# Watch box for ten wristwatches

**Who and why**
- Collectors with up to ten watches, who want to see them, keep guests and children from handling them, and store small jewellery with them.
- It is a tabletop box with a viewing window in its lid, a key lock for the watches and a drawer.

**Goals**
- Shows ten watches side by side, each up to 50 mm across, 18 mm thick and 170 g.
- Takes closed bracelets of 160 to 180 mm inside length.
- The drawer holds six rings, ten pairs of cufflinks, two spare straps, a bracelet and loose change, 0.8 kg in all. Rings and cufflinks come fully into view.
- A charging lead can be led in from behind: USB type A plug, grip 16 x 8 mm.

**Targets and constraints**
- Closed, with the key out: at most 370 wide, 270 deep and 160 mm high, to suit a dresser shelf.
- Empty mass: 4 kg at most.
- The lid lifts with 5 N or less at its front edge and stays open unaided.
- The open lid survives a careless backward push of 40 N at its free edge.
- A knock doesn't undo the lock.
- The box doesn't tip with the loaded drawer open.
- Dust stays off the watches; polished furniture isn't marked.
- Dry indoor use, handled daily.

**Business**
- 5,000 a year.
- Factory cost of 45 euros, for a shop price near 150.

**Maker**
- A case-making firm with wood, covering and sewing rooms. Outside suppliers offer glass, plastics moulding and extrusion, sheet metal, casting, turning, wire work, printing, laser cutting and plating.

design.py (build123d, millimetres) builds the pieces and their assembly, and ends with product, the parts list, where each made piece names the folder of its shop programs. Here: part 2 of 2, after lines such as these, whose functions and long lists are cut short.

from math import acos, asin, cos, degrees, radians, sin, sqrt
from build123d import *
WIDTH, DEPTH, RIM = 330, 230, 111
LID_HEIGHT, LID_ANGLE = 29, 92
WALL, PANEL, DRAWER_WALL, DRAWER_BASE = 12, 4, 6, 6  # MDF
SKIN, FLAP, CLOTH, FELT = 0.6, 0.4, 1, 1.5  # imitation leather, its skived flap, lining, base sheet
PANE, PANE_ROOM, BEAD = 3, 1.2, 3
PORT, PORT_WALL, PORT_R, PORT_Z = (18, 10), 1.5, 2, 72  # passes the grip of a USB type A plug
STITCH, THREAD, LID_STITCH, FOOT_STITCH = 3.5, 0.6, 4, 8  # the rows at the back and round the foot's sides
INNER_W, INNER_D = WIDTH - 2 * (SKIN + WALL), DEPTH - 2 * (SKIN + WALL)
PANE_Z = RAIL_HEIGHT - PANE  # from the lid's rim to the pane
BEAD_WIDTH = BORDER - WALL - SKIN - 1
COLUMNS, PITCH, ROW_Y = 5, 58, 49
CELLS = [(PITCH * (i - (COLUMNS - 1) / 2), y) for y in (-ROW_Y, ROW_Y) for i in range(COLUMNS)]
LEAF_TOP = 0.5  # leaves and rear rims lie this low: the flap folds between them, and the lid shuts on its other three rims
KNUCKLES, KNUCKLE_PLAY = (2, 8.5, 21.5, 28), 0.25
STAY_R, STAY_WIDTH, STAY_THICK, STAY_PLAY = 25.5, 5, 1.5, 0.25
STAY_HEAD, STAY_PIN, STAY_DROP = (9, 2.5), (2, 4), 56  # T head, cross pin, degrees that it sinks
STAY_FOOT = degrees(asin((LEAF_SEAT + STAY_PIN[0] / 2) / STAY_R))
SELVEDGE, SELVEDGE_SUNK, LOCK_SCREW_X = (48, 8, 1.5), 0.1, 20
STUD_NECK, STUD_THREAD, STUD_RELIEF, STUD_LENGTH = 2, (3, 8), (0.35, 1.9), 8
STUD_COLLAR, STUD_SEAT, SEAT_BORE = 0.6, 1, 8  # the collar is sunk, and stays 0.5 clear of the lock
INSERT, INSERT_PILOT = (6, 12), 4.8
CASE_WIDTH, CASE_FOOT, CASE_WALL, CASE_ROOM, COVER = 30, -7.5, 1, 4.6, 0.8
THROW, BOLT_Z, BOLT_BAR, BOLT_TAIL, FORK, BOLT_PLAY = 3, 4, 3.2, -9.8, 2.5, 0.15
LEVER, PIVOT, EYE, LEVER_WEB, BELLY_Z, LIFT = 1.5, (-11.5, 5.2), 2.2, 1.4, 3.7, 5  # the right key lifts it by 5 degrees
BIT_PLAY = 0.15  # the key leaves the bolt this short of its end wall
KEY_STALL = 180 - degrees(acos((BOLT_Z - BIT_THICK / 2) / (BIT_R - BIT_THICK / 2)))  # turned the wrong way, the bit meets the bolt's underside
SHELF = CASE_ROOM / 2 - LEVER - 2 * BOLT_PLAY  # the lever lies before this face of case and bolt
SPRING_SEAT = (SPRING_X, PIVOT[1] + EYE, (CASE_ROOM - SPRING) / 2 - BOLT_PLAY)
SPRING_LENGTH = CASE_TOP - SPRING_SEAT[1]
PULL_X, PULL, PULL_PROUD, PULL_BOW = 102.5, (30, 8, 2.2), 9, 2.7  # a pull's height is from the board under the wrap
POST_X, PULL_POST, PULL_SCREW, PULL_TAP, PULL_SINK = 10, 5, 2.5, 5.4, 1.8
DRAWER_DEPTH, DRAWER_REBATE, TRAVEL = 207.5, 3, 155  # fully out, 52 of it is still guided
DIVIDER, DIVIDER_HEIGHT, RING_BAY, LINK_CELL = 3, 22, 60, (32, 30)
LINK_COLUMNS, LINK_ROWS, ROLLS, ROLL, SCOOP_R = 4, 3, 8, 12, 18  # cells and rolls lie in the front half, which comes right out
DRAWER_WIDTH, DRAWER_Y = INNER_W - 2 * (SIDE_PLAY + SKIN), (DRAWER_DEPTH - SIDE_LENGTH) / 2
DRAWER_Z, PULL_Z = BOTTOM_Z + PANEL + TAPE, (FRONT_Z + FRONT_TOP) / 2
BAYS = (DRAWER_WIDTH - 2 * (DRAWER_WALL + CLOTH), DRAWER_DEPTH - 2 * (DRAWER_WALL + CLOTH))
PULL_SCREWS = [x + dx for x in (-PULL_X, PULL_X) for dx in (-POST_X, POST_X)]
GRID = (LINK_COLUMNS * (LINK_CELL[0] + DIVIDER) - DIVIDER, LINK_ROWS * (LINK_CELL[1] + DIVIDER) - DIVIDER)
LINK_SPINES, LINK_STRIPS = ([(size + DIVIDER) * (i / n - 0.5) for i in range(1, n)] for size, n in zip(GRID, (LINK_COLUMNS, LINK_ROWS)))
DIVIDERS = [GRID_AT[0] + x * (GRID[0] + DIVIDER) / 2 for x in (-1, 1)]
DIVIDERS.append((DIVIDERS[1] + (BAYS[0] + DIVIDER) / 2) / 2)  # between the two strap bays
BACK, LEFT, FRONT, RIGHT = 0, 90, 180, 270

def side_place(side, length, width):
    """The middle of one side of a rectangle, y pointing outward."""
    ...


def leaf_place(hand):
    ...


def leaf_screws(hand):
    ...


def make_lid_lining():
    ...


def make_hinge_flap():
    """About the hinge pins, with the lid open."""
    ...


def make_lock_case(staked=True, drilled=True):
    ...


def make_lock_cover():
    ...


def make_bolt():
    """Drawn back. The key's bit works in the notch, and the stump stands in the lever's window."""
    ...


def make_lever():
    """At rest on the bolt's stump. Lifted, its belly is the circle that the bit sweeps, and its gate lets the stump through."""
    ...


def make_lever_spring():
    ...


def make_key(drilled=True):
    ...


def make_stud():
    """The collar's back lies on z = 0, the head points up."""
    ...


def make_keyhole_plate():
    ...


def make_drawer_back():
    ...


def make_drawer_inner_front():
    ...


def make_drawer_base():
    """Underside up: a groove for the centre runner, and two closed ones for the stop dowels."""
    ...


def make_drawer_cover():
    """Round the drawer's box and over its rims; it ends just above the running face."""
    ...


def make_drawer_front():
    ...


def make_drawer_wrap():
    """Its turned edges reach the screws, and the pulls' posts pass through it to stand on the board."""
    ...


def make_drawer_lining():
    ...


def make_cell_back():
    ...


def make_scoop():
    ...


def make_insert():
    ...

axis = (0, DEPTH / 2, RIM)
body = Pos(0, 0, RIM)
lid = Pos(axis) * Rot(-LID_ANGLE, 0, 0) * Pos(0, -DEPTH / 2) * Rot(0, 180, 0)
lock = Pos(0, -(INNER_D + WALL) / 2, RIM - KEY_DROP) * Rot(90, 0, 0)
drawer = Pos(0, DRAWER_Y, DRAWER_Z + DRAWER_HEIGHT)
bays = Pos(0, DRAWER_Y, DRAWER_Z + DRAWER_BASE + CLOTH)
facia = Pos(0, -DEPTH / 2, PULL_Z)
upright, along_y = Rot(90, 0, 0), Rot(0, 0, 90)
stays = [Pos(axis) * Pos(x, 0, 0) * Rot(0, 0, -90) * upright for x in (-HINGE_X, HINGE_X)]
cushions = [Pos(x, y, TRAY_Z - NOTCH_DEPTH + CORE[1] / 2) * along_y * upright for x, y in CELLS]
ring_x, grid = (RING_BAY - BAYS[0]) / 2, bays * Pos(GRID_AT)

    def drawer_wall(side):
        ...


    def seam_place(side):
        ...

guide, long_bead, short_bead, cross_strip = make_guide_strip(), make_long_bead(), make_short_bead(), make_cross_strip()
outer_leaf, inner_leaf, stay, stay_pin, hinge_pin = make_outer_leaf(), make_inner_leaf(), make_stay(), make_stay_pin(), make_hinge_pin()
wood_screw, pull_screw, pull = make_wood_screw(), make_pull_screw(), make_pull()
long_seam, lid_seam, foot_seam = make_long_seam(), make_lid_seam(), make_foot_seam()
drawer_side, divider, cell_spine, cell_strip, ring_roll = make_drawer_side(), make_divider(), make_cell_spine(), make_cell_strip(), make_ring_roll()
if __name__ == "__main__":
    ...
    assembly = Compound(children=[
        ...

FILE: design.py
        *[lid * side_place(side, INNER_W, INNER_D) * Pos(0, -BEAD_WIDTH / 2, -PANE_Z) * long_bead for side in (BACK, FRONT)],  # Long bead
        *[lid * side_place(side, INNER_W, INNER_D) * Pos(0, -BEAD_WIDTH / 2, -PANE_Z) * short_bead for side in (LEFT, RIGHT)],  # Short bead
        lid * Pos(0, 0, BEAD - PANE_Z) * make_lid_lining(),  # Lid lining-1
        lid * Pos(0, -(INNER_D + WALL) / 2, -STUD_SEAT) * make_insert(),  # Insert-1
        lid * Pos(0, -(INNER_D + WALL) / 2, -STUD_SEAT) * make_stud(),  # Stud-1
        *[lid * seam_place(side) * Pos(0, 0, -LID_STITCH) * long_seam for side in (BACK, FRONT)],  # Long seam
        *[seam_place(side) * Pos(0, 0, FOOT_STITCH) * long_seam for side in (BACK, FRONT)],  # Long seam
        *[lid * seam_place(side) * Pos(0, 0, -LID_STITCH) * lid_seam for side in (LEFT, RIGHT)],  # Lid seam
        *[Pos(0, DRAWER_WALL / 2 + SKIN, FOOT_STITCH) * seam_place(side) * foot_seam for side in (LEFT, RIGHT)],  # Foot seam
        Pos(axis) * make_hinge_flap(),  # Hinge flap-1
        *[half * leaf_place(1) * outer_leaf for half in (body, lid)],  # Outer leaf
        *[half * leaf_place(-1) * inner_leaf for half in (body, lid)],  # Inner leaf
        *[body * leaf_place(hand) * Pos(hand * KNUCKLES[0], 0) * Rot(0, -hand * 90, 0) * hinge_pin for hand in (1, -1)],  # Hinge pin
        *[place * stay for place in stays],  # Stay
        *[place * Rot(0, 0, -STAY_FOOT) * Pos(STAY_R, 0, -STAY_PIN[1] / 2) * stay_pin for place in stays],  # Stay pin
        *[half * Pos(*at, -LEAF_TOP) * wood_screw for half in (body, lid) for hand in (1, -1) for at in leaf_screws(hand)],  # Wood screw
        *[body * Pos(x, -(INNER_D + WALL) / 2, -SELVEDGE_SUNK) * wood_screw for x in (-LOCK_SCREW_X, LOCK_SCREW_X)],  # Wood screw
        lock * make_lock_case(),  # Lock case-1
        lock * Pos(0, 0, CASE_ROOM / 2) * make_lock_cover(),  # Lock cover-1
        lock * make_bolt(),  # Bolt-1
        lock * Pos(0, 0, SHELF + BOLT_PLAY) * make_lever(),  # Lever-1
        lock * Pos(SPRING_SEAT) * Rot(-90, 0, 0) * make_lever_spring(),  # Lever spring-1
        lock * Pos(0, 0, SKIN + WALL / 2) * make_keyhole_plate(),  # Keyhole plate-1
        lock * Pos(0, 0, BOLT_PLAY - CASE_ROOM / 2) * make_key(),  # Key-1
        *[drawer_wall(side) * drawer_side for side in (LEFT, RIGHT)],  # Drawer side
        drawer_wall(BACK) * make_drawer_back(),  # Drawer back-1
        drawer_wall(FRONT) * make_drawer_inner_front(),  # Drawer inner front-1
        Pos(0, DRAWER_Y, DRAWER_Z + DRAWER_BASE) * Rot(0, 180, 0) * make_drawer_base(),  # Drawer base-1
        drawer * Pos(0, 0, SKIN) * make_drawer_cover(),  # Drawer cover-1
        facia * Rot(-90, 0, 0) * Pos(0, 0, SKIN) * make_drawer_front(),  # Drawer front-1
        facia * Rot(-90, 0, 0) * make_drawer_wrap(),  # Drawer wrap-1
        *[facia * Pos(x, SKIN) * upright * pull for x in (-PULL_X, PULL_X)],  # Pull
        *[facia * Pos(x, 2 * DRAWER_WALL + 3 * SKIN - PULL_SINK) * Rot(-90, 0, 0) * pull_screw for x in PULL_SCREWS],  # Pull screw
        bays * Pos(0, 0, -CLOTH) * make_drawer_lining(),  # Drawer lining-1
        *[bays * Pos(x, 0, DIVIDER_HEIGHT) * along_y * upright * divider for x in DIVIDERS],  # Divider
        *[grid * Pos(x, 0, DIVIDER_HEIGHT) * along_y * upright * cell_spine for x in LINK_SPINES],  # Cell spine
        *[grid * Pos(0, y) * Rot(-90, 0, 0) * cell_strip for y in LINK_STRIPS],  # Cell strip
        grid * Pos(0, (GRID[1] + DIVIDER) / 2) * Rot(-90, 0, 0) * make_cell_back(),  # Cell back-1
        *[bays * Pos(ring_x, ROLL * (i + 0.5) - BAYS[1] / 2) * ring_roll for i in range(ROLLS)],  # Ring roll
        bays * Pos(ring_x, ROLLS * ROLL / 2) * make_scoop(),  # Scoop-1
    ])

    def copies(name, *numbers):
        return [f"{name}-{n}" for n in numbers]

    def made(material, finish, *names, **more):
        return {name: {"folder": name.lower().replace(" ", "_"), "material": material, "finish": finish, **more} for name in names}

    def joined(kind, first, *others):
        return [[first, other, kind] for other in others]

    def put(names, way=None, travel=40):
        return {"put": names if isinstance(names, list) else [names], **({"from": way, "travel": travel} if way else {})}

    def wound(name, how="wound"):
        return {"put": name if isinstance(name, list) else [name], "in_place": how}

    def cushion(n):
        return [f"Cushion core-{n}", f"Cushion foam-{n}", f"Cushion sleeve-{n}", f"End panel-{2 * n - 1}", f"End panel-{2 * n}"]

    up, down, left, right, fore, aft = [0, 0, 1], [0, 0, -1], [-1, 0, 0], [1, 0, 0], [0, -1, 0], [0, 1, 0]
    lid_in = [0, -sin(radians(LID_ANGLE)), -cos(radians(LID_ANGLE))]
    lid_out, ten = [-v for v in lid_in], range(1, len(CELLS) + 1)
    rails = ["Left rail-1", "Right rail-1", "Back rail-1", "Front rail-1"]
    walls = ["Left side-1", "Right side-1", "Back-1", "Front-1"]
    drawer_walls = ["Drawer side-1", "Drawer side-2", "Drawer back-1", "Drawer inner front-1"]
    beads = copies("Long bead", 1, 2) + copies("Short bead", 1, 2)
    lid_seams, body_seams = copies("Long seam", 1, 2) + copies("Lid seam", 1, 2), ["Long seam-3", *copies("Foot seam", 1, 2)]
    cross_strips, cell_strips = copies("Cross strip", *range(1, COLUMNS + 2)), [*copies("Cell strip", *range(1, LINK_ROWS)), "Cell back-1"]

    dividers, ring_rolls = [*copies("Divider", 1, 2, 3), *copies("Cell spine", *range(1, LINK_COLUMNS))], copies("Ring roll", *range(1, ROLLS + 1))
    body_screws, lid_screws = copies("Wood screw", *range(1, 7)), copies("Wood screw", *range(7, 13))
    key_at, pivot_at, spring_at = lock.position, (lock * Pos(*PIVOT, SHELF)).position, (lock * Pos(SPRING_SEAT)).position
    m3 = {"d": STUD_THREAD[0], "pitch": 0.5, "from": [0, 0, 0]}
    feet, dowels, tracks = copies("Foot", 1, 2, 3, 4), copies("Stop dowel", 1, 2), [*copies("Glide tape", 3, 4), "Runner-1"]
    patches, key_turn = copies("Corner patch", 1, 2, 3, 4), [round(-360 - KEY_STALL, 1), round(KEY_STALL, 1)]

    product = {
        "name": "Ten-watch box with glass lid, lock and drawer",
        "yearly": 5000,

        "pieces": {
            **made("MDF", "black MDF", "Floor", "Bottom", "Left side", "Right side", "Back", "Front", "Guide strip", "Left rail", "Right rail", "Back rail", "Front rail",
                   "Top frame", "Long bead", "Short bead", "Drawer side", "Drawer back", "Drawer inner front", "Drawer base", "Drawer front", "Long strip", "Cross strip"),
            **made("MDF", "rosewood", "Tray plate"),
            **made("beech", "beech", "Stop dowel"),
            **made("leather", "#232227 leather", "Body wrap", "Lid wrap", "Corner patch", "Drawer wrap", "Drawer cover", "Hinge flap", "Lid lining"),  # polyurethane-coated cloth
            **made("fabric", "#171211 fabric", "Body lining", "Drawer lining"),  # suede cloth on card as one sheet
            **made("fabric", "#3a3a42 fabric", "Cushion sleeve", "End panel"),
            **made("felt", "black felt", "Base sheet", "Brake pad"),
            **made("foam", "grey foam", "Cushion foam"),
            **made("foam", "#171211 fabric", "Ring roll"),  # its flock is the finish
            **made("card", "#171211 fabric", "Divider", "Cell spine", "Cell strip", "Cell back", "Scoop"),  # their suede cover is the finish
            **made("ABS", "black plastic", "Cushion core"),
            **made("rubber", "black plastic", "Cable plug"),  # thermoplastic rubber
            **made("stainless spring steel 301", "polished stainless steel", "Stay"),
            **made("brass C360", "chrome", "Stud", threads=[{**m3, "male": True, "to": [0, 0, -STUD_THREAD[1]]}]),
            **made("zinc", "chrome", "Outer leaf", "Inner leaf", "Keyhole plate", "Pull", "Key"),
            **made("zinc", "zinc", "Bolt"),
            **made("brass C260", "brass", "Lock cover", "Lever"),
            **made("stainless steel 304", "stainless steel", "Lever spring"),
            **made("zinc", "chrome", "Lock case", set=True),
            "Pane": {"bought": "toughened glass 3 mm, edges ground", "material": "glass", "finish": "clear", "grams": 459},
            **{name: {"bought": "bonded nylon sewing thread, tex 90", "material": "fabric", "finish": "#1c1c20 fabric", "grams": 0.1} for name in ("Long seam", "Lid seam", "Foot seam")},
            "Grommet": {"bought": "cable grommet 18 x 10", "material": "ABS", "finish": "black plastic", "grams": 1.5},
            "Wood screw": {"bought": "WOOD 2.5x16", "finish": "chrome"},
            "Pull screw": {"bought": "ISO10642 M2.5x16"},
            "Foot": {"bought": "FOOT 12x3"},
            "Glide tape": {"bought": "self-adhesive PTFE glide tape 12 x 0.5, etched back", "material": "PTFE", "finish": "black plastic", "grams": 2.7},
            "Runner": {"bought": "self-adhesive PTFE glide strip 12 x 3, etched back", "material": "PTFE", "finish": "black plastic", "grams": 16},
            "Hinge pin": {"bought": "RIVET 2.5x26", "finish": "chrome"},  # named and drawn as set: 26 is its grip, and it comes 30 long, with 4 for the second head
            "Stay pin": {"bought": "slotted spring pin ISO 8752, 2 x 4", "material": "spring steel", "finish": "blackened steel", "grams": 0.06},
            "Insert": {"bought": "screw-in insert for wood, M3 x 12 x 6", "material": "brass", "finish": "brass", "grams": 1.6,  # run in with epoxy
                       "threads": [{**m3, "male": male, "d": d, "pitch": pitch, "to": [0, 0, -INSERT[1]]} for male, d, pitch in ((False, STUD_THREAD[0], 0.5), (True, INSERT[0], -2))]},
        },
        "bodies": {
            "case": ["Floor-1"],
            "lid": [*rails, "Top frame-1", "Lid wrap-1", *patches, "Pane-1", *beads, "Lid lining-1", "Insert-1", "Stud-1", *lid_seams, "Outer leaf-2", "Inner leaf-2", *lid_screws],
            "left stay": ["Stay-1", "Stay pin-1"], "right stay": ["Stay-2", "Stay pin-2"],
            "key": ["Key-1"], "bolt": ["Bolt-1"], "lever": ["Lever-1"], "cable plug": ["Cable plug-1"],
            "drawer": [*drawer_walls, "Drawer base-1", "Drawer front-1", "Drawer wrap-1", "Long seam-4", "Pull-1", "Pull-2", *copies("Pull screw", 1, 2, 3, 4),
                       "Drawer cover-1", "Drawer lining-1", *dividers, *cell_strips, *ring_rolls, "Scoop-1"],
            **{f"cushion {n}": cushion(n) for n in ten},
        },
        "joins": [
            *joined("glue", "Floor-1", *walls, "Guide strip-1", "Guide strip-2", "Body lining-1"),
            *joined("glue", "Bottom-1", *walls[:3], *tracks, *dowels, "Base sheet-1"),
            *joined("glue", "Back-1", *walls[:2], "Grommet-1"), *joined("glue", "Front-1", *walls[:2]), *joined("glue", "Body lining-1", *walls),
            *[join for n, side in zip((1, 2), walls) for join in (*joined("glue", f"Guide strip-{n}", side, f"Glide tape-{n}"), [side, f"Brake pad-{n}", "glue"])],
            *joined("glue", "Body wrap-1", *walls, *feet, "Keyhole plate-1", "Hinge flap-1"), *joined("sew", "Body wrap-1", *body_seams),
            *joined("glue", "Long strip-1", "Body lining-1", "Tray plate-1"),
            *joined("glue", "Tray plate-1", *cross_strips), *joined("glue", "Body lining-1", *cross_strips),
            *joined("glue", "Top frame-1", *rails, *patches), *joined("glue", "Back rail-1", *rails[:2]), *joined("glue", "Front rail-1", *rails[:2]),
            *[[a, b, "glue"] for a, b in zip(beads, ["Back rail-1", "Front rail-1", "Right rail-1", "Left rail-1"])],
            *joined("glue", "Lid wrap-1", *rails, "Top frame-1", "Hinge flap-1"), *joined("sew", "Lid wrap-1", *lid_seams),
            ["Lid wrap-1", "Pane-1", "glue"],  # bedded on double-sided tape
            *joined("glue", "Lid lining-1", *rails),
            ["Stay pin-1", "Stay-1", "press"], ["Stay pin-2", "Stay-2", "press"], ["Lock case-1", "Lock cover-1", "stake"],
            *joined("glue", "Drawer base-1", *drawer_walls, "Drawer lining-1"),
            *joined("glue", "Drawer back-1", *drawer_walls[:2]), *joined("glue", "Drawer inner front-1", *drawer_walls[:2]),
            *joined("glue", "Drawer cover-1", *drawer_walls, "Drawer wrap-1"), ["Drawer wrap-1", "Drawer front-1", "glue"], ["Drawer wrap-1", "Long seam-4", "sew"],
            *joined("glue", "Drawer lining-1", *drawer_walls, *dividers, *cell_strips, *ring_rolls, "Scoop-1"),
            *[join for c in map(cushion, ten) for join in (*joined("glue", c[1], c[0], c[2]), *joined("sew", c[2], *c[3:]))],
        ],
        "joints": [
            {"name": "lid", "type": "hinge", "on": "case", "moves": "lid", "at": axis, "axis": right, "range": [0, LID_ANGLE]},
            # A stay has no pivot: it slides along its own arc through the slots of both leaves, and so turns about the lid's axis
            *[{"name": name, "type": "hinge", "on": "case", "moves": name, "at": list(place.position), "axis": right, "range": [0, STAY_DROP]}
              for name, place in zip(("left stay", "right stay"), stays)],
            {"name": "key", "type": "turn-slide", "on": "case", "moves": "key", "at": list(key_at), "axis": fore, "range": {"slide": [0, 12], "turn": key_turn}, "comes_out": True},
            {"name": "bolt", "type": "slide", "on": "case", "moves": "bolt", "at": list(key_at), "axis": right, "range": [0, THROW], "holds_by": ["Lever-1", "Bolt-1"]},
            {"name": "lever", "type": "hinge", "on": "case", "moves": "lever", "at": list(pivot_at), "axis": fore, "range": [0, LIFT + 1]},
            {"name": "cable plug", "type": "slide", "on": "case", "moves": "cable plug", "at": [0, DEPTH / 2, PORT_Z], "axis": aft, "range": [0, 12], "comes_out": True},
            {"name": "drawer", "type": "slide", "on": "case", "moves": "drawer", "at": [0, DRAWER_Y, PULL_Z], "axis": fore, "range": [0, TRAVEL], "holds_by": ["Brake pad-1", "Drawer cover-1"]},
            *[{"name": f"cushion {n}", "type": "slide", "on": "case", "moves": f"cushion {n}", "at": list(place.position), "axis": up, "range": [0, 60], "comes_out": True}
              for n, place in zip(ten, cushions)],
        ],
        "stops": [
            {"joint": "lid", "at": 0, "between": ["Inner leaf-2", "Stay-1"]}, {"joint": "lid", "at": LID_ANGLE, "between": ["Lid wrap-1", "Body wrap-1"]},
            {"joint": "drawer", "at": 0, "between": ["Drawer wrap-1", "Body wrap-1"]}, {"joint": "drawer", "at": TRAVEL, "between": ["Drawer base-1", "Stop dowel-1"]},
            {"joint": "left stay", "at": 0, "between": ["Stay pin-1", "Outer leaf-1"]}, {"joint": "left stay", "at": STAY_DROP, "between": ["Stay-1", "Left side-1"]},
            {"joint": "right stay", "at": 0, "between": ["Stay pin-2", "Inner leaf-1"]}, {"joint": "right stay", "at": STAY_DROP, "between": ["Stay-2", "Right side-1"]},
            *[{"joint": "key.turn", "at": at, "between": ["Key-1", "Bolt-1"]} for at in key_turn],
            *[{"joint": "bolt", "at": at, "between": ["Bolt-1", "Lock case-1"]} for at in (0, THROW)],
            {"joint": "lever", "at": 0, "between": ["Lever-1", "Bolt-1"]},
        ],
        "followers": [
            {"joint": "left stay", "between": ["Stay-1", "Inner leaf-2"], "toward": 1}, {"joint": "right stay", "between": ["Stay-2", "Outer leaf-2"], "toward": 1},
            {"joint": "lever", "between": ["Lever-1", "Key-1"], "toward": -1}, {"joint": "bolt", "between": ["Bolt-1", "Key-1"], "pushed": True},
        ],
        "springs": [{"copy": "Lever spring-1", "from": ["lever", list(spring_at)], "to": ["case", list(spring_at + Vector(0, 0, SPRING_LENGTH))]}],
        "slings": [["Hinge flap-1", "case", "lid"]],  # it only folds, and the stays stop the lid before it is taut
        # Each wrap is stitched while flat, then glued and folded round its boards: "wound", then "threaded"
        "order": [
            put("Floor-1"), put("Left side-1", left), put("Right side-1", right), put("Back-1", aft), put("Front-1", fore),
            put(copies("Guide strip", 1, 2), down, 60), put(copies("Glide tape", 1, 2), down, 60), put("Brake pad-1", right, 10), put("Brake pad-2", left, 10),
            {"group": "bottom", "steps": [put("Bottom-1"), put(tracks, up)]}, put("@bottom", down), wound("Body wrap-1"), wound(body_seams, "threaded"),
            {"group": "lock", "steps": [put("Lock case-1"), put("Bolt-1", fore), put("Lever-1", fore), put("Lever spring-1", fore), put("Lock cover-1", fore)]},
            put("@lock", up), put(copies("Wood screw", 13, 14), up), put("Keyhole plate-1", fore),
            put("Body lining-1", up, 70), put("Grommet-1", aft), put("Long strip-1", up, 70), put(cross_strips, up, 70), put("Tray plate-1", up),
            {"group": "hinges", "steps": [
                put(["Outer leaf-1", "Inner leaf-1"]), put(["Outer leaf-2", "Inner leaf-2"], aft), put("Hinge pin-1", left), put("Hinge pin-2", right),
                {"put": ["Stay-1", "Stay-2"], "turn": {"at": axis, "axis": right, "angle": -120}, "from": aft, "travel": 40},
                put("Stay pin-1", left), put("Stay pin-2", right)]},
            put("@hinges", up), put(body_screws, up),
            {"group": "lid", "steps": [
                put("Top frame-1"), put(patches, lid_in), put(rails[:2], lid_in), put(rails[2:], lid_in), wound("Lid wrap-1"), wound(lid_seams, "threaded"), put("Insert-1", lid_in),
                put("Pane-1", lid_in), put(beads[:2], lid_in), put(beads[2:], lid_in), put("Lid lining-1", lid_in),
                put("Stud-1", lid_in)]},  # a collet on its shank drives it until the collar seats on the insert
            put("@lid", lid_out), put(lid_screws, lid_in), put("Hinge flap-1", [0, -1, 1]),
            {"group": "drawer", "steps": [
                put("Drawer base-1"), put("Drawer back-1", aft), put("Drawer inner front-1", fore), put("Drawer side-1", left), put("Drawer side-2", right), wound("Drawer cover-1"),
                {"group": "facia", "steps": [put("Drawer front-1"), wound("Drawer wrap-1"), wound("Long seam-4", "threaded")]},
                put("@facia", fore), put(["Pull-1", "Pull-2"], fore), put(copies("Pull screw", 1, 2, 3, 4), aft), put("Drawer lining-1", up),
                put(dividers, up), put(cell_strips, up), put(ring_rolls[::2], up), put(ring_rolls[1::2], up), put("Scoop-1", up)]},
            put("@drawer", fore, DEPTH), put(dowels, down), put("Base sheet-1", down), put(feet, down),
            *[step for n, c in zip(ten, map(cushion, ten)) for step in (
                {"group": f"cushion {n}", "steps": [
                    {"group": f"cover {n}", "steps": [put(c[2]), put(c[3], left), put(c[4], right)]},
                    put(c[0]), put(c[1], right, 50), wound(f"@cover {n}", "opened")]},  # the sewn cover is stuffed through its open cross seam
                put(f"@cushion {n}", up, 60))],
            put("Cable plug-1", aft), put("Key-1", fore),
        ],
        "show": [
            {"move": {"cushion 3": 50, "drawer": TRAVEL}, "seconds": 1.2}, {"move": {"cushion 3": 0, "drawer": 0}, "seconds": 1},
            {"move": {"lid": LID_ANGLE}, "seconds": 1.2}, {"move": {"key.turn": -360}, "seconds": 0.9},
            {"move": {"key.turn": 0}, "seconds": 0.9}, {"move": {"lid": 0}, "seconds": 1.2},
        ],
        "carries": [{"on": ["Tray plate-1"], "newtons": 20}, {"on": ["Drawer base-1"], "newtons": 10}],  # ten watches; straps and jewellery
        "spec": {"size": [WIDTH, None, None], "grams": 3000, "work": [{"drive": "key.turn", "by": "finger", "out": "bolt", "travel": THROW - BIT_PLAY}]},
    }
